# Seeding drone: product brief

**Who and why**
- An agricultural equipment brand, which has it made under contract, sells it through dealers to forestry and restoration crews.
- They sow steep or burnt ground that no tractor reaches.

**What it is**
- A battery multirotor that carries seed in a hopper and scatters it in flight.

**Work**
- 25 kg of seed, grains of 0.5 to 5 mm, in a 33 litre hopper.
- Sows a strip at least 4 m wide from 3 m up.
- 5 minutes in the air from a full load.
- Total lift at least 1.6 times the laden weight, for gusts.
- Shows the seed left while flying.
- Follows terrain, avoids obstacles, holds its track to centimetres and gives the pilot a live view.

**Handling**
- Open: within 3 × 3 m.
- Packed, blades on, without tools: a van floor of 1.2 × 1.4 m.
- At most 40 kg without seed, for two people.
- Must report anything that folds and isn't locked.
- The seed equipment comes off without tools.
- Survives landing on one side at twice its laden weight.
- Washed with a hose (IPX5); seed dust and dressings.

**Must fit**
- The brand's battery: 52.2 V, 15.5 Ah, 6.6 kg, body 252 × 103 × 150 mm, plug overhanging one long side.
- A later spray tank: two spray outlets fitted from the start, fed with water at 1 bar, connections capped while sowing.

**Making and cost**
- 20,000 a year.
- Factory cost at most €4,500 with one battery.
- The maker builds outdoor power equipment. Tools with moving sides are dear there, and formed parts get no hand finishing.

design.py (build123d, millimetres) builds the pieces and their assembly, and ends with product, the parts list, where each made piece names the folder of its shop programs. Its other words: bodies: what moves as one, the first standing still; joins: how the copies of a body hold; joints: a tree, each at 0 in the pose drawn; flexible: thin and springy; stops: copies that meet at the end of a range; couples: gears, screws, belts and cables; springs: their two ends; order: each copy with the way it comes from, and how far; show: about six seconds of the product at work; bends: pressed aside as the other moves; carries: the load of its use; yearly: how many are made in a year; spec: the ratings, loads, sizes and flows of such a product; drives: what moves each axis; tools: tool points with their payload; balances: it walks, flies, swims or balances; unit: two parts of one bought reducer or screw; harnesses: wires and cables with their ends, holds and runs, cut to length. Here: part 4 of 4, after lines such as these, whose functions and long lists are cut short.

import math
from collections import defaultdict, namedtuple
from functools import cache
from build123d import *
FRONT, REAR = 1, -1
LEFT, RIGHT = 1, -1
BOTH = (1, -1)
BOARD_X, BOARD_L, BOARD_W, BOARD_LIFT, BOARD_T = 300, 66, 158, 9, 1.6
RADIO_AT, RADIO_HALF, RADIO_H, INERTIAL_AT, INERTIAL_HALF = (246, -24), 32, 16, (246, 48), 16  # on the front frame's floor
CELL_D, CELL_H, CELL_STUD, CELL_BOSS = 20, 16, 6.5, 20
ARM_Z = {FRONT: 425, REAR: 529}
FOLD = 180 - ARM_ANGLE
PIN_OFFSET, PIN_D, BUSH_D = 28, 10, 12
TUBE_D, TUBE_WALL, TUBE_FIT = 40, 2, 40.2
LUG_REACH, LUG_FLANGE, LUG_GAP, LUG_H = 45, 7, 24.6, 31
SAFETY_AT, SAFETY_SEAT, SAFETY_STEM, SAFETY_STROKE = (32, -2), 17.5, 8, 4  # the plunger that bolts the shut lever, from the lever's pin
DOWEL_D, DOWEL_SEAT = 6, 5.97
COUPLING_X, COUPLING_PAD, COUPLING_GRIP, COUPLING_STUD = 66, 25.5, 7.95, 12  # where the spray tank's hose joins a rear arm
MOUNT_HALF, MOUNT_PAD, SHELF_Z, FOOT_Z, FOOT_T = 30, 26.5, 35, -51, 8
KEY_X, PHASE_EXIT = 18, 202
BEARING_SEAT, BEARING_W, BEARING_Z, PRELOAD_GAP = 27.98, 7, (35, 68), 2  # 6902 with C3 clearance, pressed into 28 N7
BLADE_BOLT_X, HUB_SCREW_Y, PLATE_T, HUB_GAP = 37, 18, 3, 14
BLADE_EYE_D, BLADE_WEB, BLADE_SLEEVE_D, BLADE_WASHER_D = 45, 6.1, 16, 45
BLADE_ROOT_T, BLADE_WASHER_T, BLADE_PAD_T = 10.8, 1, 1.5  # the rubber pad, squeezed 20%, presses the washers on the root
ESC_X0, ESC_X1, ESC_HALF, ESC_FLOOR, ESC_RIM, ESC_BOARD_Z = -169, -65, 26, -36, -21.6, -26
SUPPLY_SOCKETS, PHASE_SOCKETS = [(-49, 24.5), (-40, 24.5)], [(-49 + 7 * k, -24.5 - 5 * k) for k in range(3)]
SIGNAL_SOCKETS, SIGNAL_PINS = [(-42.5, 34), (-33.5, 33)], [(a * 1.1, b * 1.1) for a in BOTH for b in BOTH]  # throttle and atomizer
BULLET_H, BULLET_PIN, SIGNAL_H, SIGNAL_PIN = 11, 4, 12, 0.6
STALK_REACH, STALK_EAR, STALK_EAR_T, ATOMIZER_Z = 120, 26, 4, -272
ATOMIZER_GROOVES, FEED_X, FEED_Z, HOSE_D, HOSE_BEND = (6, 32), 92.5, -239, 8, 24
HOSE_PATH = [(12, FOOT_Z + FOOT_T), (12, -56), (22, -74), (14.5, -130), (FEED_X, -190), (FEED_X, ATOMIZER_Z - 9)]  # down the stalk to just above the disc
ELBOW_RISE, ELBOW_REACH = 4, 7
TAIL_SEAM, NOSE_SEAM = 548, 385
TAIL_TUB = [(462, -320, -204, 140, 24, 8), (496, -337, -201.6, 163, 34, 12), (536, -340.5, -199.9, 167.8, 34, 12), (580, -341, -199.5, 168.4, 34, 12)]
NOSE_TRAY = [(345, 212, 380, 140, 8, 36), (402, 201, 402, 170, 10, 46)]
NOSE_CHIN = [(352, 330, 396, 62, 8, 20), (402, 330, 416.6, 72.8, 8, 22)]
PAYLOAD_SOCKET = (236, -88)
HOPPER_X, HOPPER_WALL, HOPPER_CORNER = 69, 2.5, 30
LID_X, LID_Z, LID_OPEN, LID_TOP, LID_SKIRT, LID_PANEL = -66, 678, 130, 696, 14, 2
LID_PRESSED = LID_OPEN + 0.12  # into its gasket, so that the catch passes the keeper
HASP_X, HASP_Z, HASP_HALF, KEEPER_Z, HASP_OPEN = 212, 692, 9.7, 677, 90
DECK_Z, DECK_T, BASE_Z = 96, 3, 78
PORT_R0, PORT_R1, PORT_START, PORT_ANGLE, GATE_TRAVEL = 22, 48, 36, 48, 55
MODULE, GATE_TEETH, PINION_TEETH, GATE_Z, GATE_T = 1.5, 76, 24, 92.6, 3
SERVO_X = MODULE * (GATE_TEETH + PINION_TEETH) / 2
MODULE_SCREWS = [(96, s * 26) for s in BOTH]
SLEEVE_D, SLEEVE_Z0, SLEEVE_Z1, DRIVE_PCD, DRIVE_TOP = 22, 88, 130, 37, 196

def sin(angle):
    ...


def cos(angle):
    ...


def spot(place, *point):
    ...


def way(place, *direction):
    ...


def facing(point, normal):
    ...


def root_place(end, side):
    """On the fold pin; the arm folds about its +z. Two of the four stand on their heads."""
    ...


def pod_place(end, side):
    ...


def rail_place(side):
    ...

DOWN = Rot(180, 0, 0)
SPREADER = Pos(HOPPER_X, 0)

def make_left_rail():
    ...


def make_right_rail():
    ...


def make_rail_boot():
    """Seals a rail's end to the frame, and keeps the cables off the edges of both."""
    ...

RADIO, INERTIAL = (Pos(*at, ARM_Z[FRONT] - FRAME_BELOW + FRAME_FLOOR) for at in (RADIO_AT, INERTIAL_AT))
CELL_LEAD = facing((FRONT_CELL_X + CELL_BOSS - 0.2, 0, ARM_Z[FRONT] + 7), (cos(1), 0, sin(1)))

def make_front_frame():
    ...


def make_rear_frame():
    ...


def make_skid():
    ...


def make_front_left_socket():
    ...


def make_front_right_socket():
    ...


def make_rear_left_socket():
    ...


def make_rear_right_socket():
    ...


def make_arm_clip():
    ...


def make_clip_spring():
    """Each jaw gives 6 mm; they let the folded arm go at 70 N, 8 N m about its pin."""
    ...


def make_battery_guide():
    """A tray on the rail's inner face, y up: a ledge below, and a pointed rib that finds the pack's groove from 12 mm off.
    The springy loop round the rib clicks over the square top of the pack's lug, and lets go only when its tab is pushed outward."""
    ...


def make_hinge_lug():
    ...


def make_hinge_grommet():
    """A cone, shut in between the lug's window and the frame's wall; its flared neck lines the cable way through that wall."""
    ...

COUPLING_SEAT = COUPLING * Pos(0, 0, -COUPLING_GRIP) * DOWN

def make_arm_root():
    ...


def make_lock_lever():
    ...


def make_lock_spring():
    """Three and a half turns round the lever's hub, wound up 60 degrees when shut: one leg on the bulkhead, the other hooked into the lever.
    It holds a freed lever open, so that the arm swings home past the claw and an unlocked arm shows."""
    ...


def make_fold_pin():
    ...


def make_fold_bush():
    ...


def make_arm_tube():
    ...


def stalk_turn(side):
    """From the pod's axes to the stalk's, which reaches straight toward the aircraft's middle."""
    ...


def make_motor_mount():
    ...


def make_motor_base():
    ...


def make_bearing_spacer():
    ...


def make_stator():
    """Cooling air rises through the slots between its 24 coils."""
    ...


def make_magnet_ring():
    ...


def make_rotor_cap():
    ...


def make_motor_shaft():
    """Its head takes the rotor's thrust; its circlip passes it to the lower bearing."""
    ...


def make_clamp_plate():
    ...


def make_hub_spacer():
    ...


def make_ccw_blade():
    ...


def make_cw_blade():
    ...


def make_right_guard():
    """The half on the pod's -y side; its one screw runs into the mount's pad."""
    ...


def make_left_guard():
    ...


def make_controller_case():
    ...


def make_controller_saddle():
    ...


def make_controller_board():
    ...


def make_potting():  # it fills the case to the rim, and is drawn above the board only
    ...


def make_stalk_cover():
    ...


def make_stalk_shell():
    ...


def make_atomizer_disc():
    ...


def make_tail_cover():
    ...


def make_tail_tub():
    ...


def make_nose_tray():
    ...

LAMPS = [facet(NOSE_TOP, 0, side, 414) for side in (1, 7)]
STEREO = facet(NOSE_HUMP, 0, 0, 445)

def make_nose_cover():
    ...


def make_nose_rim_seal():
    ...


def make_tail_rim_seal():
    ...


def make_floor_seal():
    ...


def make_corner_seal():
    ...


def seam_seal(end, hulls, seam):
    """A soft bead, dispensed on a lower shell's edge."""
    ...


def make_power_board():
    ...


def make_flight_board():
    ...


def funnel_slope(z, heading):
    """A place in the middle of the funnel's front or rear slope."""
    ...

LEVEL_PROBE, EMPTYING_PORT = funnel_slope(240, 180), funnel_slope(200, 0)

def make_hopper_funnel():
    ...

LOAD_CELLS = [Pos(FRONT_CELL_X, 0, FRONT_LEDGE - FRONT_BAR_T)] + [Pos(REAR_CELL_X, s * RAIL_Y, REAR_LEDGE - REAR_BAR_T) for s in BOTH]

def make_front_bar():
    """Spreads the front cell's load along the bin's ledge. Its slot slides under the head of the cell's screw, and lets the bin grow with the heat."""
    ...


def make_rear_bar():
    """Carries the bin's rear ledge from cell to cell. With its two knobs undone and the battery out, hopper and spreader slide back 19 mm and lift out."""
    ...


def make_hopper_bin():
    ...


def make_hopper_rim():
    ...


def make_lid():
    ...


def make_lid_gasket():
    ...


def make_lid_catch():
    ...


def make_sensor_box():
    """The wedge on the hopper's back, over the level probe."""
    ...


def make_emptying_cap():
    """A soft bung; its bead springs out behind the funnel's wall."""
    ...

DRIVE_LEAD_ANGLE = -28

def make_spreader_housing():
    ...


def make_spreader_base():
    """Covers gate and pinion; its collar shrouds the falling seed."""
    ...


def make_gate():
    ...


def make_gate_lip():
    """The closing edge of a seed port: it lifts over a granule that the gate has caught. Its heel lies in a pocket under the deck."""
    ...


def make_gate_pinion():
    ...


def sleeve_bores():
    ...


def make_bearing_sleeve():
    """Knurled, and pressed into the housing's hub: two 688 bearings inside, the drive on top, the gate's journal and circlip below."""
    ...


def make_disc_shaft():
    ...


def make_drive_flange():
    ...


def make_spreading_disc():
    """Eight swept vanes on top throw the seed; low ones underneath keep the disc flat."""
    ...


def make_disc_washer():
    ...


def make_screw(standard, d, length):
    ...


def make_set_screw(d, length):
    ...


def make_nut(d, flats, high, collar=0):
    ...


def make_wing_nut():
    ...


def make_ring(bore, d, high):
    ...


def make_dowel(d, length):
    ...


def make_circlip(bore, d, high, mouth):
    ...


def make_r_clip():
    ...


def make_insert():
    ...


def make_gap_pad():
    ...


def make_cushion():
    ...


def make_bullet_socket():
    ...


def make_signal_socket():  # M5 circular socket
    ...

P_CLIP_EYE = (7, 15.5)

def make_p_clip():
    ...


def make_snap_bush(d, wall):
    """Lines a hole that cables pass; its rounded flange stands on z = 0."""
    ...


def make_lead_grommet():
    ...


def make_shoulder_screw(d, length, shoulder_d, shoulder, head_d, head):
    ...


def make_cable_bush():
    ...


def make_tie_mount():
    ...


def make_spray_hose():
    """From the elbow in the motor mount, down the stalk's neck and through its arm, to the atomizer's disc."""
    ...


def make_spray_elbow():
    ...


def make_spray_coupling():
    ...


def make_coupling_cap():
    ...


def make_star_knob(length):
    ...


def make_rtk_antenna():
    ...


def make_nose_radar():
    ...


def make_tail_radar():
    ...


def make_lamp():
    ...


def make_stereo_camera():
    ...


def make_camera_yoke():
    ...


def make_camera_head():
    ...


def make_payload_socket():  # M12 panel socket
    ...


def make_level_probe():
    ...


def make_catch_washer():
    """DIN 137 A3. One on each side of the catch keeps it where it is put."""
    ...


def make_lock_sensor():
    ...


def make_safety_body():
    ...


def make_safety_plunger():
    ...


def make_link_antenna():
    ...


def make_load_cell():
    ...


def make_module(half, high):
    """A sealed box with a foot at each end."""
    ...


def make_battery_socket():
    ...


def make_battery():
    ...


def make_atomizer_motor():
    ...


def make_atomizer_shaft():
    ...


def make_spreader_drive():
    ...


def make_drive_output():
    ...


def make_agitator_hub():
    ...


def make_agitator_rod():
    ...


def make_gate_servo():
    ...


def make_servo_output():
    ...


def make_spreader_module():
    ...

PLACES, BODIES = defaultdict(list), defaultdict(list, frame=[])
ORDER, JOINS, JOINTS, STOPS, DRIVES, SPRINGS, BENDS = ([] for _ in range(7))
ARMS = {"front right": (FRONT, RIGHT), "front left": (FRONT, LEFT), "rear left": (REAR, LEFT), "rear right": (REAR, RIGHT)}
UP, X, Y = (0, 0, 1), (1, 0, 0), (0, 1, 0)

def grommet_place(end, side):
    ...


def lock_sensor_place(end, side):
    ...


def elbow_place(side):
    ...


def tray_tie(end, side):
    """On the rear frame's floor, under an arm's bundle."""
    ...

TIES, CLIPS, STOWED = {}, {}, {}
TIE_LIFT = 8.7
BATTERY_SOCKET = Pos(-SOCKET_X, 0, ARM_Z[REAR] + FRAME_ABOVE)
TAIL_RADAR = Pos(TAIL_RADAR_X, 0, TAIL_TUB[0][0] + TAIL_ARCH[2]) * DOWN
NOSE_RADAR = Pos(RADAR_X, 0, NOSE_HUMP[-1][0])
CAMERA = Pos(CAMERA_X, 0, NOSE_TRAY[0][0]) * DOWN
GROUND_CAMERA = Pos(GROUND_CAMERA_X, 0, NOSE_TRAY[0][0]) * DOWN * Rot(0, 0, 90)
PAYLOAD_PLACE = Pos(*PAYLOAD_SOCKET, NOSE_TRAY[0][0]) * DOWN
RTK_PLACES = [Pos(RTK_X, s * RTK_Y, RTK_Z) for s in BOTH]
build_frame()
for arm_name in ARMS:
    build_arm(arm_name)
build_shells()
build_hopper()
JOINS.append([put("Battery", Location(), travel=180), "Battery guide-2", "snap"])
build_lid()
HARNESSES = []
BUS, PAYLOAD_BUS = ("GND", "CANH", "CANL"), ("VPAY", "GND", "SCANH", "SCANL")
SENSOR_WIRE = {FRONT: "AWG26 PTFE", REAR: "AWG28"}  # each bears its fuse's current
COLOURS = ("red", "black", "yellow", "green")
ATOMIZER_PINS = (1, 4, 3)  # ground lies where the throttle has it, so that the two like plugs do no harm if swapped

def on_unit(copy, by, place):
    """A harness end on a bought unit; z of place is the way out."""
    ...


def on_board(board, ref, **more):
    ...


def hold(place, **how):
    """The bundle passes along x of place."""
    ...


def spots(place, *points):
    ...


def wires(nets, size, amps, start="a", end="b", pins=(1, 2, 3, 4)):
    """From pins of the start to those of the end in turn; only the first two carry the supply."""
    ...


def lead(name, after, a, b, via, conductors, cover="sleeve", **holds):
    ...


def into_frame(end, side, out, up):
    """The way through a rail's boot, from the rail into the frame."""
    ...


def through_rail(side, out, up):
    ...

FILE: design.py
def wire_arm(k, name):
    """Supply, phases and throttle are plugged at the controller, and their plugs pass the grommet: an arm, a motor or a controller is changed without solder."""
    end, side = ARMS[name]
    root, pod, rear = root_place(end, side), pod_place(end, side), end == REAR
    bullets = [on_unit(f"Bullet socket-{5 * k - 4 + n}", "bullet", pod * Pos(*site, ESC_BOARD_Z + BOARD_T + BULLET_H)) | {"amps": 100, "mm2": 6} for n, site in enumerate(SUPPLY_SOCKETS + PHASE_SOCKETS)]
    signals = [on_unit(f"Signal socket-{2 * k - 1 + n}", "M5 4", pod * Pos(*site, ESC_BOARD_Z + BOARD_T + SIGNAL_H)) | {"keyed": "by a label"} for n, site in enumerate(SIGNAL_SOCKETS)]
    to_hinge = [76] if rear else [570, (-226, side * 118, 516), *through_rail(side, 0, -3), (226, side * 143, 428)]
    # The bundle is pushed through straight; its spare length then bows in the tube, and pays out what the fold takes.
    bows = [(60 + 30 * n, -11 * sin(60 * n) - PIN_OFFSET, 11 * cos(60 * n)) for n in range(19)]
    in_arm = [*spots(root, (20, -PIN_OFFSET, 0), *bows), *spots(pod, (20, -4, -2), (44, 0, 0), (54, 16, 7), (44, 32, 15))]
    harness = {
        "name": f"{name} arm", "after": f"@{name} arm",
        "ends": {"power": on_board("Power board-1", f"J{k + 1}"), "hub": on_board("Power board-1", f"J{k + 5}"), "plus": bullets[0], "minus": bullets[1], "throttle": signals[0]},
        "holds": {"tray": hold(tray_tie(end, side) * Pos(0, 0, TIE_LIFT), tie=TIES[name, "tray"]),
                  "hinge": hold(grommet_place(end, side) * Pos(0, 0, LUG_FLANGE / 2) * Rot(0, -90, 0), by=f"Hinge grommet-{k}"),
                  "pod": hold(pod * Pos(KEY_X, MOUNT_PAD + P_CLIP_EYE[0], P_CLIP_EYE[1]), by=f"P-clip-{k}")},
        "runs": [["power", 56 if rear else 67, "tray"], {"via": ["hub", 70 if rear else 90, (-262, side * 62, 524), "tray"], "cover": "twisted"},
                 {"via": ["tray", *to_hinge, "hinge", 870, *in_arm, "pod"], "cover": "braid"},
                 ["pod", 80, "plus"], ["pod", 73, "minus"], {"via": ["pod", 74, "throttle"], "cover": "twisted"}],
        "wires": [["VBAT", "power.2", "plus.1", "AWG10 silicone red", 30], ["GND", "power.1", "minus.1", "AWG10 silicone black", 30],
                  *([net, f"hub.{n}", f"throttle.{n}", f"AWG28 PTFE {colour}", 0.05] for n, (net, colour) in enumerate((("PCANH", "yellow"), ("PCANL", "green"), (f"PULSE{k}", "white"), ("GND", "black")), 1))]}
    HARNESSES.append(harness)
    for n, phase in enumerate("ABC"):
        boot = on_unit(f"Stator-{k}", "lead", pod * Rot(0, 0, PHASE_EXIT + 90) * Pos(5 * n - 5, -39.5, SHELF_Z + 3) * DOWN)
        lead(f"{name} phase {phase}", f"@{name} controller", boot, bullets[2 + n], [44], [[f"PH{phase}", "a.1", "b.1", "AWG10 silicone black", 42]], None)
    socket = on_board("Power board-1", "J17" if side == LEFT else "J18") if rear else on_board("Flight board-1", "J10" if side == LEFT else "J11")
    lead(f"{name} lock sensor", "Battery socket-1", on_unit(f"Lock sensor-{k}", "lead", lock_sensor_place(end, side) * Pos(0, 0, 19)), socket,
         [140 if rear else 120, (end * 257, side * 86, ARM_Z[end] + 4)], wires(("VTAIL" if rear else "VLOCK", "GND", f"LOCK{BOTH.index(side)}"), SENSOR_WIRE[end], 0.02))
    if rear:
        stalk = pod * stalk_turn(side)
        down = [*spots(pod, (-26, 42, 18), (-8, 46, 13), (-2, 46, -6), (-12, 40, -32), (-34, 24, -37), (-36, 10, -38), (-24, -3 * side, -35), (-8, -3 * side, -35), (0, 0, -44), (0, 0, -54)),
                *spots(stalk, (0, 0, -100), (-4, 0, -136), (10, 0, -145), (45, 6, -163), (72, 7.5, -179), (98, 7.5, -203), (112, 0, -219))]
        lead(f"{name} atomizer", f"Spray elbow-{k - 2}", signals[1] | {"fitted_in_place": True}, on_unit(f"Atomizer motor-{k - 2}", "lead", stalk * Pos(STALK_REACH, 0, ATOMIZER_Z + 42) * Rot(0, 0, 90)),
             [430, *down], wires(("VATO", "GND", "ATO"), "AWG26 silicone", 1, pins=ATOMIZER_PINS), "twisted")
        port = facing((ELBOW_REACH, 0, ELBOW_RISE), X)
        ends = {"a": on_unit(f"Spray coupling-{k - 2}", "fitting", root * COUPLING_SEAT * port), "b": on_unit(f"Spray elbow-{k - 2}", "fitting", elbow_place(side) * port)}
        HARNESSES.append({"name": f"{name} spray line", "after": f"Spray elbow-{k - 2}", "ends": ends, "cables": [{"kind": "PU hose 6x4", "d": 6, "from": "a", "to": "b"}],
                          "runs": [["a", 770, *spots(root, *((x, -PIN_OFFSET, 0) for x in (150, 300, 450, 600))), *spots(pod, (28, -7, 8), (52, -9, 1), (61, -4, -17), (50, 5 * side, -35), (30, 7 * side, -39)), "b"]]})
    else:
        harness["ends"] |= {"radio": radio_port("U.FL", -6, side * 24) | {"exit": (0, side, 0), "row": X},
                            "antenna": on_unit(f"Link antenna-{k}", "SMA", pod * Pos(0, 0, FOOT_Z + FOOT_T) * Rot(0, 0, 90)) | {"exit": way(pod, *X)}}
        harness["runs"] += [["radio", 120 if side == RIGHT else 180, (236, side * 100, 424), "hinge"], ["pod", 115, *spots(pod, (36, 30, 0), (42, 14, -30), (26, 0, -33)), "antenna"]]
        harness |= {"after": f"Link antenna-{k}", "cables": [{"kind": "coax", "d": 1.13, "from": "radio", "to": "antenna"}]}


def radio_port(by, x, y):
    return on_unit("Radio-1", by, RADIO * Pos(x, y, RADIO_H) * Rot(0, 0, 90)) | {"keyed": "by a label"}


def wire_body():
    ends = {"socket": on_unit("Battery socket-1", "lead", BATTERY_SOCKET * Location(Plane((-14, 0, -7), (0, -1, 0), (-1, 0, 0)))) | {"pitch": 13}, "pads": on_board("Power board-1", "J1")}
    HARNESSES.append({"name": "battery leads", "after": "Battery socket-1", "ends": ends, "runs": [["socket", 113, (-288, 0, 544), "pads"]],
                      "wires": [[net, f"socket.{k}", f"pads.{k}", f"16 mm2 silicone {colour}", 60] for k, (net, colour) in enumerate(2 * [("VBAT", "red")] + 2 * [("GND", "black")], 1)]})
    to_rail = lambda side, out: [(-280, side * (74 + 2 * out), 538), (-248, side * (78 - out), 546), (-228, side * (122 + out), 540), *through_rail(side, out, 4.4), (226, side * (122 + out), 442)]
    lead("sensor link", "Battery socket-1", on_board("Power board-1", "J10"), on_board("Flight board-1", "J1", fitted_in_place=True), [750, *to_rail(LEFT, 0), (250, 50, 436)], wires(("VNOSE", *BUS), "AWG22", 2.3), "twisted")
    throttles = ("VFLIGHT", "GND", "PCANH", "PCANL", *(f"PULSE{k}" for k in range(1, 5)))
    HARNESSES.append({"name": "flight link", "after": "Battery socket-1", "ends": {"a": on_board("Power board-1", "J19"), "b": on_board("Flight board-1", "J13", fitted_in_place=True)},
                      "runs": [["a", 765, *to_rail(RIGHT, -2.3), (250, -62, 442), "b"]],
                      "cables": [{"kind": "8x0.09 screened twisted-pair cable", "d": 4, "from": "a", "to": "b",
                                  "cores": [[net, str(k), str(k), colour, 0.7 if k < 3 else 0.02] for k, (net, colour) in enumerate(zip(throttles, (*COLOURS, "white", "brown", "blue", "grey")), 1)]}]})
    lead("payload lead", "@nose tray", on_board("Power board-1", "J11", fitted_in_place=True), on_unit("Payload socket-1", "lead", PAYLOAD_PLACE * STUD_END),
         [740, *to_rail(RIGHT, 2.3), (*PAYLOAD_SOCKET, 405)], wires(PAYLOAD_BUS, "AWG22", 2), "twisted")
    lead("radio lead", "Battery socket-1", radio_port("JST GH 4", 8, 8), on_board("Flight board-1", "J8"), [45], wires(("VRADIO", "GND", "RADIO_TX", "RADIO_RX"), "AWG28", 0.5), "twisted")
    lead("inertial lead", "Battery socket-1", on_unit("Inertial unit-1", "lead", INERTIAL * facing((15, 8, 18), X)), on_board("Flight board-1", "J9"), [30], wires(("VIMU", "GND", "IMU_TX", "IMU_RX"), "AWG28", 0.1), "twisted")
    for name, copy, place, ref, net, amps, via in (
            ("left RTK", "RTK antenna-1", RTK_PLACES[0], "J12", "VTAIL", 0.1, [190, (-255, 120, 566), (-290, 98, 552), (-304, 80, 535)]),
            ("right RTK", "RTK antenna-2", RTK_PLACES[1], "J13", "VTAIL", 0.1, [190, (-255, -120, 566), (-290, -98, 552), (-304, -80, 535)]),
            ("tail radar", "Tail radar-1", TAIL_RADAR, "J16", "VTAIL", 0.35, [84, (-251, 0, 505), (-263, 0, 526)]),
            ("nose radar", "Nose radar-1", NOSE_RADAR, "J2", "VRADAR", 0.75, [175, (330, 20, 480), (290, 20, 455)]),
            ("ground camera", "Stereo camera-1", GROUND_CAMERA, "J12", "VGROUND", 0.25, [150, (315, -15, 372), (342, -30, 390), (340, -30, 420)]),
            ("stereo camera", "Stereo camera-2", STEREO, "J3", "VSTEREO", 0.25, [150, (370, 15, 465), (335, 25, 450)]),
            ("left lamp", "Lamp-1", LAMPS[0], "J5", "VLAMP", 0.35, [170, (350, 100, 435), (340, 60, 450)]),
            ("right lamp", "Lamp-2", LAMPS[1], "J6", "VLAMP", 0.35, [170, (350, -100, 435), (340, -60, 450)]),
            ("pilot camera", "Camera yoke-1", CAMERA, "J4", "VPILOT", 0.25, [105, (352, -4, 400), (340, -12, 424)])):
        end, nets = REAR if net == "VTAIL" else FRONT, (net, "LAMP") if net == "VLAMP" else (net, *BUS)
        unit_end = on_unit(copy, "lead" if place in (TAIL_RADAR, CAMERA, GROUND_CAMERA) else f"JST GH {len(nets)}", place * STUD_END) | {"keyed": "by a label"}
        lead(name, "@nose tray", unit_end, on_board("Flight board-1" if end == FRONT else "Power board-1", ref), via, wires(nets, SENSOR_WIRE[end], amps), "twisted")
    HARNESSES.append({"name": "pilot video", "after": "@nose tray", "ends": {"a": on_unit("Camera yoke-1", "lead", CAMERA * Pos(0, -3.5) * STUD_END), "b": radio_port("U.FL", 8, 28) | {"exit": X}},
                      "runs": [["a", 175, (352, 8, 405), (325, 8, 432), (285, 8, 422), "b"]], "cables": [{"kind": "coax", "d": 1.13, "from": "a", "to": "b"}]})
    bridge = lambda net, k: wires((net, "GND", f"SP{k}", f"SN{k}"), "AWG28", 0.01)
    cells = [on_unit(f"Load cell-{k}", "lead", place * Pos(0, 0, -CELL_H - CELL_STUD) * DOWN) for k, place in enumerate(LOAD_CELLS, 1)]
    lead("front load cell", "Battery socket-1", cells[0], on_board("Flight board-1", "J7", fitted_in_place=True), [95, *spots(CELL_LEAD, (0, 0, -8), (0, 0, 4))], bridge("VCELL", 2))
    for k, side in enumerate(BOTH):
        lead(f"rear load cell {k + 1}", "Battery socket-1", cells[k + 1], on_board("Power board-1", f"J{k + 14}", fitted_in_place=True),
             [315, *spots(rail_place(side), (-90, 0, 9), (-150, 0, 9)), *into_frame(REAR, side, -5.5, 1), (-219, side * 122, 534), (-250, side * 66, 540), (-292, side * 60, 535)], bridge("+3V3", k))


def wire_spreader():
    module = lambda by, point, out: on_unit("Spreader module-1", by, SPREADER * facing(point, out))
    HARNESSES.append({"name": "spreader cable", "ends": {"module": module("lead", (114, -14, 112), X), "plug": on_unit("Payload socket-1", "M12 4", PAYLOAD_PLACE * Pos(0, 0, 12))},
                      "runs": [{"via": ["module", 305, (245, -40, 108), (276, -74, 130), (283, -86, 180), (266, -88, 232), "plug"], "cover": "sleeve"}],
                      "cables": [{"kind": "4x0.34 screened cable", "d": 4.8, "from": "module", "to": "plug",
                                  "cores": [[net, str(k), str(k), colour, 2 if k < 3 else 0.05] for k, (net, colour) in enumerate(zip(PAYLOAD_BUS, ("brown", "blue", "white", "black")), 1)]}]})
    outward = SPREADER * Rot(0, 0, DRIVE_LEAD_ANGLE)
    lead("disc motor", "Spreader module-1", on_unit("Spreader drive-1", "lead", outward * facing((22.5, 0, SLEEVE_Z1 + 4), (1, 0, -1))), module("JST XH 3", (88, -27, 116), (-1, 0, 0)) | {"fitted_in_place": True},
         [90, *spots(outward, (42, 0, 111), (56, 0, 108), (66, 0, 109))], [[f"DISC_{phase}", f"a.{n}", f"b.{n}", "AWG22 silicone black", 2] for n, phase in enumerate("ABC", 1)])
    lead("gate servo", "Spreader module-1", on_unit("Gate servo-1", "lead", SPREADER * facing((SERVO_X, 30, 126), Y)), module("JST PH 3", (95, 34, 126), Y), [41, spot(SPREADER, 85, 48, 126)],
         wires(("+6V", "GND", "GATE"), "AWG26", 1.5), "bonded")
    tape = hold(funnel_slope(150, 90) * Pos(0, 0, 1.5), by="tape", on="Hopper funnel-1") | {"along": X}
    lead("level probe", "@spreader", on_unit("Level probe-1", "lead", LEVEL_PROBE * Pos(0, 0, 14 - HOPPER_WALL)), module("JST GH 3", (95, 34, 110), Y) | {"fitted_in_place": True},
         [190, (-58, 6, 216), (-30, 20, 199), (0, 50, 160), (35, 68, 149), "tape", 125, (150, 66, 120)], wires(("+5V", "GND", "LEVEL"), "AWG28", 0.02), tape=tape)


STUD_END = Pos(0, 0, -9) * DOWN
for number, arm_name in enumerate(ARMS, 1):
    wire_arm(number, arm_name)
wire_body()
wire_spreader()


def copies(name, piece):
    return [place * piece for place in PLACES[name]]


if __name__ == "__main__":
    assembly = Compound(children=[
        *copies("Left rail", make_left_rail()),  # Left rail
        *copies("Right rail", make_right_rail()),  # Right rail
        *copies("Rail boot", make_rail_boot()),  # Rail boot
        *copies("Front frame", make_front_frame()),  # Front frame
        *copies("Rear frame", make_rear_frame()),  # Rear frame
        *copies("Skid", make_skid()),  # Skid
        *copies("Front left socket", make_front_left_socket()),  # Front left socket
        *copies("Front right socket", make_front_right_socket()),  # Front right socket
        *copies("Rear left socket", make_rear_left_socket()),  # Rear left socket
        *copies("Rear right socket", make_rear_right_socket()),  # Rear right socket
        *copies("Arm clip", make_arm_clip()),  # Arm clip
        *copies("Clip spring", make_clip_spring()),  # Clip spring
        *copies("Battery guide", make_battery_guide()),  # Battery guide
        *copies("Hinge lug", make_hinge_lug()),  # Hinge lug
        *copies("Hinge grommet", make_hinge_grommet()),  # Hinge grommet
        *copies("Arm root", make_arm_root()),  # Arm root
        *copies("Lock lever", make_lock_lever()),  # Lock lever
        *copies("Fold pin", make_fold_pin()),  # Fold pin
        *copies("Motor mount", make_motor_mount()),  # Motor mount
        *copies("Motor base", make_motor_base()),  # Motor base
        *copies("Bearing spacer", make_bearing_spacer()),  # Bearing spacer
        *copies("Rotor cap", make_rotor_cap()),  # Rotor cap
        *copies("Motor shaft", make_motor_shaft()),  # Motor shaft
        *copies("Clamp plate", make_clamp_plate()),  # Clamp plate
        *copies("Hub spacer", make_hub_spacer()),  # Hub spacer
        *copies("CW blade", make_cw_blade()),  # CW blade
        *copies("CCW blade", make_ccw_blade()),  # CCW blade
        *copies("Left guard", make_left_guard()),  # Left guard
        *copies("Right guard", make_right_guard()),  # Right guard
        *copies("Controller case", make_controller_case()),  # Controller case
        *copies("Controller saddle", make_controller_saddle()),  # Controller saddle
        *copies("Controller board", make_controller_board()),  # Controller board
        *copies("Stalk cover", make_stalk_cover()),  # Stalk cover
        *copies("Stalk shell", make_stalk_shell()),  # Stalk shell
        *copies("Atomizer disc", make_atomizer_disc()),  # Atomizer disc
        *copies("Tail cover", make_tail_cover()),  # Tail cover
        *copies("Tail tub", make_tail_tub()),  # Tail tub
        *copies("Nose cover", make_nose_cover()),  # Nose cover
        *copies("Nose tray", make_nose_tray()),  # Nose tray
        *copies("Power board", make_power_board()),  # Power board
        *copies("Flight board", make_flight_board()),  # Flight board
        *copies("Hopper funnel", make_hopper_funnel()),  # Hopper funnel
        *copies("Hopper bin", make_hopper_bin()),  # Hopper bin
        *copies("Hopper rim", make_hopper_rim()),  # Hopper rim
        *copies("Front bar", make_front_bar()),  # Front bar
        *copies("Rear bar", make_rear_bar()),  # Rear bar
        *copies("Lid", make_lid()),  # Lid
        *copies("Lid gasket", make_lid_gasket()),  # Lid gasket
        *copies("Lid catch", make_lid_catch()),  # Lid catch
        *copies("Sensor box", make_sensor_box()),  # Sensor box
        *copies("Emptying cap", make_emptying_cap()),  # Emptying cap
        *copies("Spreader housing", make_spreader_housing()),  # Spreader housing
        *copies("Spreader base", make_spreader_base()),  # Spreader base
        *copies("Gate", make_gate()),  # Gate
        *copies("Gate lip", make_gate_lip()),  # Gate lip
        *copies("Gate pinion", make_gate_pinion()),  # Gate pinion
        *copies("Bearing sleeve", make_bearing_sleeve()),  # Bearing sleeve
        *copies("Disc shaft", make_disc_shaft()),  # Disc shaft
        *copies("Drive flange", make_drive_flange()),  # Drive flange
        *copies("Spreading disc", make_spreading_disc()),  # Spreading disc
        *copies("Disc washer", make_disc_washer()),  # Disc washer
        *copies("Agitator rod", make_agitator_rod()),  # Agitator rod
        *copies("Arm tube", make_arm_tube()),  # Arm tube
        *copies("Fold bush", make_fold_bush()),  # Fold bush
        *copies("Lock spring", make_lock_spring()),  # Lock spring
        *copies("Safety body", make_safety_body()),  # Safety body
        *copies("Safety plunger", make_safety_plunger()),  # Safety plunger
        *copies("Lever pin", make_dowel(DOWEL_D, 45)),  # Lever pin
        *copies("Catch pin", make_dowel(DOWEL_D, 60)),  # Catch pin
        *copies("Keeper pin", make_dowel(4, 30)),  # Keeper pin
        *copies("Lid pin", make_dowel(4, 32)),  # Lid pin
        *copies("Catch pivot", make_dowel(3, 28)),  # Catch pivot
        *copies("Gap pad", make_gap_pad()),  # Gap pad
        *copies("Potting", make_potting()),  # Potting
        *copies("Cushion", make_cushion()),  # Cushion
        *copies("Bullet socket", make_bullet_socket()),  # Bullet socket
        *copies("Signal socket", make_signal_socket()),  # Signal socket
        *copies("Lead grommet", make_lead_grommet()),  # Lead grommet
        *copies("Nose rim seal", make_nose_rim_seal()),  # Nose rim seal
        *copies("Tail rim seal", make_tail_rim_seal()),  # Tail rim seal
        *copies("Floor seal", make_floor_seal()),  # Floor seal
        *copies("Corner seal", make_corner_seal()),  # Corner seal
        *copies("Nose seam seal", seam_seal(FRONT, [NOSE_TRAY, NOSE_CHIN], NOSE_SEAM)),  # Nose seam seal
        *copies("Tail seam seal", seam_seal(REAR, [TAIL_TUB], TAIL_SEAM)),  # Tail seam seal
        *copies("Stator", make_stator()),  # Stator
        *copies("Magnet ring", make_magnet_ring()),  # Magnet ring
        *copies("Wave washer", make_ring(15.2, 19, PRELOAD_GAP)),  # Wave washer
        *copies("Shaft circlip", make_circlip(14.3, 18.8, 1, 2)),  # Shaft circlip
        *copies("Blade sleeve", make_ring(8.2, BLADE_SLEEVE_D, HUB_GAP)),  # Blade sleeve
        *copies("Catch washer", make_catch_washer()),  # Catch washer
        *copies("Blade pad", make_ring(BLADE_SLEEVE_D + 0.2, BLADE_WASHER_D, BLADE_PAD_T)),  # Blade pad
        *copies("Blade washer", make_ring(BLADE_SLEEVE_D + 0.2, BLADE_WASHER_D, BLADE_WASHER_T)),  # Blade washer
        *copies("Atomizer motor", make_atomizer_motor()),  # Atomizer motor
        *copies("Atomizer shaft", make_atomizer_shaft()),  # Atomizer shaft
        *copies("Link antenna", make_link_antenna()),  # Link antenna
        *copies("RTK antenna", make_rtk_antenna()),  # RTK antenna
        *copies("Nose radar", make_nose_radar()),  # Nose radar
        *copies("Tail radar", make_tail_radar()),  # Tail radar
        *copies("Lamp", make_lamp()),  # Lamp
        *copies("Stereo camera", make_stereo_camera()),  # Stereo camera
        *copies("Camera yoke", make_camera_yoke()),  # Camera yoke
        *copies("Camera head", make_camera_head()),  # Camera head
        *copies("Radio", make_module(RADIO_HALF, RADIO_H)),  # Radio
        *copies("Inertial unit", make_module(INERTIAL_HALF, 24)),  # Inertial unit
        *copies("Payload socket", make_payload_socket()),  # Payload socket
        *copies("Level probe", make_level_probe()),  # Level probe
        *copies("Lock sensor", make_lock_sensor()),  # Lock sensor
        *copies("Load cell", make_load_cell()),  # Load cell
        *copies("Cell screw", make_shoulder_screw(5, 7, 7, 3, 11, 2.7)),  # Cell screw
        *copies("Battery socket", make_battery_socket()),  # Battery socket
        *copies("Battery", make_battery()),  # Battery
        *copies("Spreader drive", make_spreader_drive()),  # Spreader drive
        *copies("Drive output", make_drive_output()),  # Drive output
        *copies("Agitator hub", make_agitator_hub()),  # Agitator hub
        *copies("Gate servo", make_gate_servo()),  # Gate servo
        *copies("Servo output", make_servo_output()),  # Servo output
        *copies("Spreader module", make_spreader_module()),  # Spreader module
        *copies("Gate circlip", make_circlip(21, 28, 1.2, 4)),  # Gate circlip
        *copies("Wide washer", make_ring(3.2, 9, 0.8)),  # Wide washer
        *copies("Wide washer M4", make_ring(4.3, 12, 1)),  # Wide washer M4
        *copies("R-clip", make_r_clip()),  # R-clip
        *copies("Cable bush", make_cable_bush()),  # Cable bush
        *copies("Tie mount", make_tie_mount()),  # Tie mount
        *copies("P-clip", make_p_clip()),  # P-clip
        *copies("Tube bush", make_snap_bush(TUBE_D - 2 * TUBE_WALL, 6)),  # Tube bush
        *copies("Spray hose", make_spray_hose()),  # Spray hose
        *copies("Spray elbow", make_spray_elbow()),  # Spray elbow
        *copies("Spray coupling", make_spray_coupling()),  # Spray coupling
        *copies("Coupling cap", make_coupling_cap()),  # Coupling cap
        *copies("Lock knob", make_star_knob(10)),  # Lock knob
        *copies("Hopper knob", make_star_knob(16)),  # Hopper knob
        *copies("Motor bearing outer", make_ring(19.6, 28, 7)),  # Motor bearing outer
        *copies("Motor bearing inner", make_ring(15, 19.2, 7)),  # Motor bearing inner
        *copies("Shaft bearing outer", make_ring(11, 16, 5)),  # Shaft bearing outer
        *copies("Shaft bearing inner", make_ring(8, 10.6, 5)),  # Shaft bearing inner
        *copies("Fold pin clip", make_circlip(9, 18.5, 1.1, 7.6)),  # Fold pin clip
        *copies("Lock nut M4", make_nut(4, 7, 3.2, 5)),  # Lock nut M4

        *copies("Lock nut M5", make_nut(5, 8, 4.7, 6.2)),  # Lock nut M5
        *copies("Gland nut", make_nut(10, 16, 5)),  # Gland nut
        *copies("Wing nut", make_wing_nut()),  # Wing nut
        *copies("Set screw", make_set_screw(4, 5)),  # Set screw
        *copies("Lock screw", make_set_screw(5, 6)),  # Lock screw
        *copies("Neck insert", make_insert()),  # Neck insert
        *copies("Tapping screw", make_screw("TAPPING", 2.9, 9.5)),  # Tapping screw
        *copies("Screw M3x6", make_screw("ISO7380", 3, 6)),  # Screw M3x6
        *copies("Screw M3x8", make_screw("ISO7380", 3, 8)),  # Screw M3x8
        *copies("Screw M3x10", make_screw("ISO7380", 3, 10)),  # Screw M3x10
        *copies("Screw M4x5", make_screw("ISO7380", 4, 5)),  # Screw M4x5
        *copies("Screw M4x8", make_screw("ISO7380", 4, 8)),  # Screw M4x8
        *copies("Screw M4x10", make_screw("ISO7380", 4, 10)),  # Screw M4x10
        *copies("Screw M4x12", make_screw("ISO7380", 4, 12)),  # Screw M4x12
        *copies("Screw M5x8", make_screw("ISO7380", 5, 8)),  # Screw M5x8
        *copies("Screw M5x10", make_screw("ISO7380", 5, 10)),  # Screw M5x10
        *copies("Screw M5x12", make_screw("ISO7380", 5, 12)),  # Screw M5x12
        *copies("Screw M5x16", make_screw("ISO7380", 5, 16)),  # Screw M5x16
        *copies("Screw M5x30", make_screw("ISO7380", 5, 30)),  # Screw M5x30
        *copies("Screw M5x45", make_screw("ISO7380", 5, 45)),  # Screw M5x45
        *copies("Screw M6x14", make_screw("ISO7380", 6, 14)),  # Screw M6x14
        *copies("Screw M8x30", make_screw("ISO7380", 8, 30)),  # Screw M8x30
    ])

ALLOY, DIE_CAST, STAINLESS, NYLON, ACETAL = "aluminium 6061-T6", "aluminium A380", "stainless steel 304", "PA6-GF30", "acetal (POM)"
BLACK, CHARCOAL, BLADE_GREY, HOPPER_GREY, PALE_GREY = (f"{colour} plastic" for colour in ("#1c1d20", "#34363b", "#4a4b50", "#7c7d8c", "#a9adb5"))
BLACK_METAL, GUNMETAL = "#222328 paint", "#55565c paint"
MOTOR_KIT = "frameless brushless outrunner motor 90 x 35, 59 rpm/V, 52 V 4600 W peak"
ATOMIZER_MOTOR = "sealed brushless motor with driver, 52 V 50 W"
SPREADER_MOTOR = "sealed brushless motor 52 V 90 W with planetary gearbox, outputs 1300 and 130 rpm"
GATE_SERVO = "waterproof standard servo 9 kg cm, 180 degrees, 6 V"
PILOT_CAMERA = "pilot camera on a tilt servo, video by coax, 12 V 3 W"
FOAM_TAPE, SEAM_BEAD = "self-adhesive closed-cell foam tape 8 wide", "formed-in-place polyurethane foam gasket"
INDEX_PLUNGER = "stainless indexing plunger M6, pin 4, stroke 4, spring 4 to 12 N"


def thread(male, d, pitch, start, length):
    return {"male": male, "d": d, "pitch": pitch, "from": start, "to": (start[0], start[1], start[2] + length)}


def unit(name, finish, grams, threads=(), **more):
    return {"bought": name, "finish": finish, "grams": grams, "threads": threads, **more}


STUD = [thread(True, 10, 1, (0, 0, 0), -9)]
ROTOR_SENSE = {f"{name} rotor": -end * side for name, (end, side) in ARMS.items()}
SHOW_TURNS = 6
FULL_THRUST = 270  # N a rotor at its peak of 16 N m; a hover at 58 kg takes 142 N: 1650 rpm and 8.4 N m


def sowing(turns, gate):
    return {**{rotor: 360 * turns * sense for rotor, sense in ROTOR_SENSE.items()}, "disc": -360 * turns, "gate": gate}


product = {
    "name": "Seeding quadcopter",
    "yearly": 20000,
    "pieces": {
        "Left rail": {"folder": "left_rail", "material": ALLOY, "finish": BLACK_METAL},
        "Right rail": {"folder": "right_rail", "material": ALLOY, "finish": BLACK_METAL},
        "Rail boot": {"folder": "rail_boot", "material": "TPE", "finish": BLACK},
        "Front frame": {"folder": "front_frame", "material": DIE_CAST, "finish": BLACK_METAL},
        "Rear frame": {"folder": "rear_frame", "material": DIE_CAST, "finish": BLACK_METAL},
        "Skid": {"folder": "skid", "material": ALLOY, "finish": BLACK_METAL},
        "Front left socket": {"folder": "front_left_socket", "material": DIE_CAST, "finish": BLACK_METAL},
        "Front right socket": {"folder": "front_right_socket", "material": DIE_CAST, "finish": BLACK_METAL},
        "Rear left socket": {"folder": "rear_left_socket", "material": DIE_CAST, "finish": BLACK_METAL},
        "Rear right socket": {"folder": "rear_right_socket", "material": DIE_CAST, "finish": BLACK_METAL},
        "Arm clip": {"folder": "arm_clip", "material": NYLON, "finish": BLACK},
        "Clip spring": {"folder": "clip_spring", "material": "stainless spring steel 301", "finish": BLACK_METAL, "flexible": True},
        "Battery guide": {"folder": "battery_guide", "material": NYLON, "finish": BLACK},
        "Hinge lug": {"folder": "hinge_lug", "material": DIE_CAST, "finish": BLACK_METAL},
        "Hinge grommet": {"folder": "hinge_grommet", "material": "TPE", "finish": BLACK},
        "Arm root": {"folder": "arm_root", "material": DIE_CAST, "finish": BLACK_METAL},
        "Lock lever": {"folder": "lock_lever", "material": DIE_CAST, "finish": BLACK_METAL},
        "Fold pin": {"folder": "fold_pin", "material": "stainless steel 420", "finish": "stainless steel"},
        "Motor mount": {"folder": "motor_mount", "material": ALLOY, "finish": BLACK_METAL},
        "Motor base": {"folder": "motor_base", "material": DIE_CAST, "finish": BLACK_METAL},
        "Bearing spacer": {"folder": "bearing_spacer", "material": ALLOY, "finish": "aluminium"},
        "Rotor cap": {"folder": "rotor_cap", "material": DIE_CAST, "finish": BLACK_METAL},
        "Motor shaft": {"folder": "motor_shaft", "material": "stainless steel 303", "finish": "stainless steel"},
        "Clamp plate": {"folder": "clamp_plate", "material": "aluminium 7075-T6", "finish": BLACK_METAL},
        "Hub spacer": {"folder": "hub_spacer", "material": DIE_CAST, "finish": BLACK_METAL},
        "CW blade": {"folder": "cw_blade", "material": NYLON, "finish": BLADE_GREY},
        "CCW blade": {"folder": "ccw_blade", "material": NYLON, "finish": BLADE_GREY},
        "Left guard": {"folder": "left_guard", "material": "PA6", "finish": CHARCOAL},
        "Right guard": {"folder": "right_guard", "material": "PA6", "finish": CHARCOAL},
        "Controller case": {"folder": "controller_case", "material": DIE_CAST, "finish": GUNMETAL},
        "Controller saddle": {"folder": "controller_saddle", "material": DIE_CAST, "finish": GUNMETAL},
        "Controller board": {"folder": "controller_board", "material": "FR4", "finish": "green plastic"},
        "Stalk cover": {"folder": "stalk_cover", "material": "PA6", "finish": CHARCOAL},
        "Stalk shell": {"folder": "stalk_shell", "material": "PA6", "finish": CHARCOAL},
        "Atomizer disc": {"folder": "atomizer_disc", "material": ACETAL, "finish": BLACK},
        "Tail cover": {"folder": "tail_cover", "material": "PC-ABS V0", "finish": PALE_GREY},
        "Tail tub": {"folder": "tail_tub", "material": "PC-ABS V0", "finish": PALE_GREY},
        "Nose cover": {"folder": "nose_cover", "material": "PC-ABS V0", "finish": PALE_GREY},
        "Nose tray": {"folder": "nose_tray", "material": "PC-ABS V0", "finish": BLACK},
        "Power board": {"folder": "power_board", "material": "FR4", "finish": "green plastic"},
        "Flight board": {"folder": "flight_board", "material": "FR4", "finish": "green plastic"},
        "Hopper funnel": {"folder": "hopper_funnel", "material": "HDPE", "finish": HOPPER_GREY},
        "Hopper bin": {"folder": "hopper_bin", "material": "HDPE", "finish": HOPPER_GREY},
        "Hopper rim": {"folder": "hopper_rim", "material": "HDPE", "finish": HOPPER_GREY},
        "Front bar": {"folder": "front_bar", "material": DIE_CAST, "finish": BLACK_METAL},
        "Rear bar": {"folder": "rear_bar", "material": ALLOY, "finish": BLACK_METAL},
        "Lid": {"folder": "lid", "material": "ASA", "finish": HOPPER_GREY},
        "Lid gasket": {"folder": "lid_gasket", "material": "foam", "finish": "black rubber"},
        "Lid catch": {"folder": "lid_catch", "material": ACETAL, "finish": HOPPER_GREY},
        "Sensor box": {"folder": "sensor_box", "material": "ASA", "finish": HOPPER_GREY},
        "Emptying cap": {"folder": "emptying_cap", "material": "TPE", "finish": BLACK},
        "Spreader housing": {"folder": "spreader_housing", "material": NYLON, "finish": BLACK},
        "Spreader base": {"folder": "spreader_base", "material": NYLON, "finish": BLACK},
        "Gate": {"folder": "gate", "material": ACETAL, "finish": BLACK},
        "Gate lip": {"folder": "gate_lip", "material": "rubber NBR", "finish": "black rubber"},
        "Gate pinion": {"folder": "gate_pinion", "material": "PA6", "finish": "white plastic"},
        "Bearing sleeve": {"folder": "bearing_sleeve", "material": ALLOY, "finish": "aluminium"},
        "Disc shaft": {"folder": "disc_shaft", "material": "stainless steel 303", "finish": "stainless steel"},
        "Drive flange": {"folder": "drive_flange", "material": DIE_CAST, "finish": BLACK_METAL},
        "Spreading disc": {"folder": "spreading_disc", "material": "PA6", "finish": HOPPER_GREY},
        "Disc washer": {"folder": "disc_washer", "material": STAINLESS, "finish": "stainless steel"},
        "Agitator rod": {"folder": "agitator_rod", "material": STAINLESS, "finish": "stainless steel"},
        "Arm tube": unit("roll-wrapped carbon tube 40 x 36, cut and drilled to drawing", "#2a2c31 plastic", 245),
        "Fold bush": unit("flanged plain bush 10 x 12 x 7", "bronze", 3),
        "Lock spring": unit("stainless torsion spring, wire 1", "stainless steel", 1, material="stainless spring steel 301", flexible=True),
        "Safety body": unit(INDEX_PLUNGER, "stainless steel", 2.6, [thread(True, 6, 1, (0, 0, 0), -SAFETY_STEM)]),
        "Safety plunger": unit(INDEX_PLUNGER, BLACK, 3),
        "Lever pin": unit("hardened stainless dowel pin ISO 8734 6 x 45", "stainless steel", 10),
        "Catch pin": unit("hardened stainless dowel pin ISO 8734 6 x 60", "stainless steel", 13),
        "Keeper pin": unit("stainless pin 4 x 30, one end knurled", "stainless steel", 3),
        "Lid pin": unit("stainless pin 4 x 32, one end knurled", "stainless steel", 3),
        "Catch pivot": unit("stainless pin 3 x 28, one end knurled", "stainless steel", 1.5),
        "Gap pad": unit("ultra-soft silicone thermal gap pad, 6 W/mK", "#8fa3b8 plastic", 6, material="silicone"),
        "Potting": unit("heat-conducting silicone potting compound", "black rubber", 60, material="silicone"),
        "Cushion": unit("silicone rubber pad 12 x 16 x 2", "black rubber", 0.5, material="silicone"),
        "Bullet socket": unit("gold-plated 5.5 mm bullet socket for boards, 100 A", "brass", 2, material="brass C360"),
        "Signal socket": unit("sealed M5 board socket, 4 pins, 60 V", "brass", 1.5),
        "Lead grommet": unit("rubber grommet for a 7 mm hole, bore 4.5", "black rubber", 0.4, material="rubber EPDM"),
        "Nose rim seal": unit(FOAM_TAPE, "black rubber", 3, material="foam"),
        "Tail rim seal": unit(FOAM_TAPE, "black rubber", 1, material="foam"),
        "Floor seal": unit(FOAM_TAPE, "black rubber", 2.5, material="foam"),
        "Corner seal": unit("self-adhesive closed-cell foam pad 50 x 80 x 15", "black rubber", 6, material="foam"),
        "Nose seam seal": unit(SEAM_BEAD, "black rubber", 1, material="foam"),
        "Tail seam seal": unit(SEAM_BEAD, "black rubber", 1, material="foam"),
        "Stator": unit(MOTOR_KIT, "copper", 930),
        "Magnet ring": unit(MOTOR_KIT, "#33373f paint", 335),
        "Wave washer": unit("four-turn wave spring washer 15.2 x 19 x 0.3, 4.8 free, 70 N at 2 mm", "stainless steel", 1),
        "Shaft circlip": unit("circlip DIN 471 15", "stainless steel", 0.7, material="stainless spring steel 301", flexible=True),
        "Blade sleeve": unit("hardened steel spacer 8.2 x 16 x 14", "stainless steel", 16),
        "Catch washer": unit("curved spring washer DIN 137 A3", "stainless steel", 0.06, material="stainless spring steel 301", flexible=True),
        "Blade pad": unit("rubber washer 16 x 45 x 1.5", "black rubber", 2, material="rubber EPDM"),
        "Blade washer": unit("PTFE washer 16 x 45 x 1", "white plastic", 2.5, material="PTFE"),
        "Atomizer motor": unit(ATOMIZER_MOTOR, BLACK_METAL, 170),
        "Atomizer shaft": unit(ATOMIZER_MOTOR, "stainless steel", 9, [thread(True, 4, 0.7, (0, 0, -17.7), -6.3)]),
        "Link antenna": unit("2.4 and 5.8 GHz whip antenna on an M8 stud", BLACK, 35, [thread(True, 8, 1.25, (0, 0, 0), -FOOT_T)]),
        "RTK antenna": unit("RTK receiver and antenna, CAN, 12 V 1 W", PALE_GREY, 45, STUD),
        "Nose radar": unit("phased-array radar, CAN, 12 V 9 W", PALE_GREY, 480, STUD),
        "Tail radar": unit("rear and downward radar, CAN, 12 V 4 W", "#6a6b70 plastic", 160, STUD),
        "Lamp": unit("twin LED lamp 12 V 4 W", BLACK, 40, STUD),
        "Stereo camera": unit("stereo depth camera, CAN, 12 V 3 W", BLACK, 50, STUD),
        "Camera yoke": unit(PILOT_CAMERA, BLACK, 55, STUD),
        "Camera head": unit(PILOT_CAMERA, CHARCOAL, 35),
        "Radio": unit("video and control radio module, 2.4 and 5.8 GHz, 20 Mbit/s, two antenna ports, 12 V 6 W", BLACK_METAL, 60),
        "Inertial unit": unit("inertial module, two sensor sets on a damped mass, serial, 12 V 1 W", BLACK_METAL, 55),
        "Payload socket": unit("M12 panel socket, 4 pins, with leads", BLACK, 15, STUD),
        "Level probe": unit("capacitive level probe M10, 5 V", BLACK, 8, [thread(True, 10, 1, (0, 0, 0), -14)]),
        "Lock sensor": unit("inductive proximity switch M5, 2 mm on any metal, 12 V, NPN open collector", "stainless steel", 3, [thread(True, 5, 0.8, (0, 0, LUG_FLANGE), 11)]),
        "Load cell": unit("sealed load cell 50 kg, lead through its M8 stud", "stainless steel", 35, [thread(True, 8, 1.25, (0, 0, -CELL_H), -CELL_STUD), thread(False, 5, 0.8, (0, 0, 0), -9)]),
        "Cell screw": unit("shoulder screw DIN 923 M5 x 3 with thread-lock patch", "stainless steel", 4, [thread(True, 5, 0.8, (0, 0, 0), -7)]),
        "Battery socket": unit("sealed blade battery socket 60 V 300 A, 400 A for a minute, with leads", BLACK, 120),
        "Battery": unit("lithium battery pack 14S 52.2 V 15.5 Ah with power switch, protection, fuse and thermistor", "#55585e plastic", 6600),
        "Spreader drive": unit(SPREADER_MOTOR, BLACK_METAL, 330, [thread(False, 3, 0.5, spot(bore.place, 0, 0, 0), 8) for bore in sleeve_bores()]),
        "Drive output": unit(SPREADER_MOTOR, "stainless steel", 50),
        "Agitator hub": unit(SPREADER_MOTOR, BLACK_METAL, 28, [thread(False, 4, 0.7, (s * 9, 0, DRIVE_TOP + 13), -5.5) for s in BOTH]),
        "Gate servo": unit(GATE_SERVO, BLACK, 58),
        "Servo output": unit(GATE_SERVO, "brass", 5, [thread(False, 3, 0.5, (0, 0, GATE_Z - 0.9), 7.9)]),
        "Spreader module": unit("sealed motor and servo controller module, CAN, 60 V 150 W", BLACK_METAL, 85, [thread(False, 3, 0.5, (x, y, DECK_Z + DECK_T), 7) for x, y in MODULE_SCREWS]),
        "Gate circlip": unit("circlip DIN 471 22", "stainless steel", 2, material="stainless spring steel 301", flexible=True),
        "Wide washer": unit("wide washer ISO 7093 M3", "stainless steel", 0.4),
        "Wide washer M4": unit("wide washer ISO 7093 M4", "stainless steel", 0.8),
        "R-clip": unit("R-clip 1.2", "stainless steel", 0.5, material="stainless spring steel 301", flexible=True),
        "Cable bush": unit("nylon cable bush M8", BLACK, 0.2, [thread(True, 8, 1.25, (0, 0, 0), FOOT_T)], material="PA6"),
        "Tie mount": unit("self-adhesive cable tie mount 12 x 12", BLACK, 0.3, material="PA6"),
        "P-clip": unit("rubber-lined P-clip 11, for M5", BLACK, 5),
        "Tube bush": unit("nylon cable bush for a 36 mm hole", BLACK, 1.5, material="PA6"),
        "Spray hose": unit("polyurethane hose 8 x 6", "#3f8f9a plastic", 7, material="TPU"),
        "Spray elbow": unit("reducing hose elbow, 8 x 6 to 6 x 4", BLACK, 2, material=ACETAL),
        "Spray coupling": unit("bulkhead hose elbow M10x1 for hose 6 x 4", BLACK, 3, [thread(True, 10, 1, (0, 0, 2 - COUPLING_GRIP), -COUPLING_STUD - 2)], material=ACETAL),
        "Coupling cap": unit("knurled blanking cap M10x1", BLACK, 1, [thread(False, 10, 1, (0, 0, 0), -6)], material=ACETAL),
        "Lock knob": unit("star knob screw M5x10", BLACK, 7, [thread(True, 5, 0.8, (0, 0, 0), -10)]),
        "Hopper knob": unit("star knob screw M5x16", BLACK, 8, [thread(True, 5, 0.8, (0, 0, 0), -16)]),
        "Motor bearing outer": {"bought": "BEARING 6902", "finish": "stainless steel"},  # sealed on both sides
        "Motor bearing inner": {"bought": "BEARING 6902", "finish": "stainless steel"},
        "Shaft bearing outer": {"bought": "BEARING 688", "finish": "stainless steel"},  # sealed on both sides
        "Shaft bearing inner": {"bought": "BEARING 688", "finish": "stainless steel"},
        "Fold pin clip": {"bought": "DIN6799 9", "finish": "stainless steel"},
        "Lock nut M4": {"bought": "ISO10511 M4", "finish": "stainless steel"},
        "Lock nut M5": {"bought": "ISO7040 M5", "finish": "stainless steel"},
        "Gland nut": {"bought": "ISO4035 M10x1 with nylon patch", "finish": "stainless steel"},
        "Wing nut": {"bought": "DIN315 M6", "finish": "stainless steel"},
        "Set screw": {"bought": "ISO4026 M4x5 with thread-lock patch", "finish": "stainless steel"},
        "Lock screw": {"bought": "ISO4026 M5x6 class 45H, zinc flake, with thread-lock patch", "finish": "zinc steel"},
        "Neck insert": {"bought": "INSERT M5x5", "finish": "brass"},
        "Tapping screw": {"bought": "TAPPING 2.9x9.5", "finish": "stainless steel"},
        "Screw M3x6": {"bought": "ISO7380 M3x6 with thread-lock patch", "finish": "stainless steel"},
        "Screw M3x8": {"bought": "ISO7380 M3x8 with thread-lock patch", "finish": "stainless steel"},
        "Screw M3x10": {"bought": "ISO7380 M3x10 with thread-lock patch", "finish": "stainless steel"},
        "Screw M4x5": {"bought": "ISO7380 M4x5 with thread-lock patch", "finish": "stainless steel"},
        "Screw M4x8": {"bought": "ISO7380 M4x8 with thread-lock patch", "finish": "stainless steel"},
        "Screw M4x10": {"bought": "ISO7380 M4x10 with nylon patch", "finish": "stainless steel"},
        "Screw M4x12": {"bought": "ISO7380 M4x12 with thread-lock patch", "finish": "stainless steel"},
        "Screw M5x8": {"bought": "ISO7380 M5x8 with thread-lock patch", "finish": "stainless steel"},
        "Screw M5x10": {"bought": "ISO7380 M5x10 with thread-lock patch", "finish": "stainless steel"},
        "Screw M5x12": {"bought": "ISO7380 M5x12 with thread-lock patch", "finish": "stainless steel"},
        "Screw M5x16": {"bought": "ISO7380 M5x16 with thread-lock patch", "finish": "stainless steel"},
        "Screw M5x30": {"bought": "ISO7380 M5x30 with thread-lock patch", "finish": "stainless steel"},
        "Screw M5x45": {"bought": "ISO7380 M5x45", "finish": "stainless steel"},
        "Screw M6x14": {"bought": "ISO7380 M6x14 with thread-lock patch", "finish": "stainless steel"},
        "Screw M8x30": {"bought": "ISO7380 M8x30 with thread-lock patch", "finish": "stainless steel"},
    },
    "bodies": BODIES,
    "joins": JOINS,
    "joints": JOINTS,
    "stops": STOPS,
    "bends": BENDS,
    "springs": SPRINGS,
    "drives": DRIVES,
    "couples": [{"follows": "gate pinion", "drive": "gate", "ratio": -GATE_TEETH / PINION_TEETH, "between": ["Gate pinion-1", "Gate-1"]},
                {"follows": "agitator", "drive": "disc", "ratio": 0.1, "between": ["Agitator hub-1", "Drive output-1"], "unit": True}],
    "tools": [{"on": "Hopper bin-1", "at": (HOPPER_X, 0, 450), "payload_kg": 25}],
    "balances": True,
    "harnesses": HARNESSES,
    "order": ORDER,
    "carries": [{"on": ["Hopper funnel-1"], "newtons": 245}],
    "show": [{"move": {"lid": LID_PRESSED}, "seconds": 0.8},
             {"move": {"catch": HASP_OPEN, "camera tilt": 60}, "seconds": 0.4},
             {"move": sowing(2, GATE_TRAVEL) | {"lid": LID_OPEN}, "seconds": 1, "steady": True},
             {"move": sowing(SHOW_TURNS - 2, GATE_TRAVEL), "seconds": 1, "steady": True},
             {"move": sowing(SHOW_TURNS, 0), "seconds": 1, "steady": True},
             {"move": {f"{name} safety": SAFETY_STROKE for name in ARMS}, "seconds": 0.2},
             {"move": {joint: angle + 360 * SHOW_TURNS * ROTOR_SENSE.get(joint, 0) for joint, angle in STOWED.items()}, "seconds": 0.8},
             *({"move": {f"{end} {side} fold": FOLD for side in ("left", "right")}, "seconds": 0.9} for end in ("front", "rear"))],
    "spec": {"grams": 33000, "volts": 52.2, "loads": [{"on": f"Motor mount-{k}", "newtons": FULL_THRUST, "way": UP} for k in (1, 3)],
             "flows": [{"of": "water", "bar": 1, "bore": 3, "in": spot(elbow_place(side), ELBOW_REACH - 2, 0, ELBOW_RISE),
                        "out": spot(pod_place(REAR, side) * stalk_turn(side), FEED_X, 0, HOSE_PATH[-1][1] + 3)} for side in BOTH]},
}
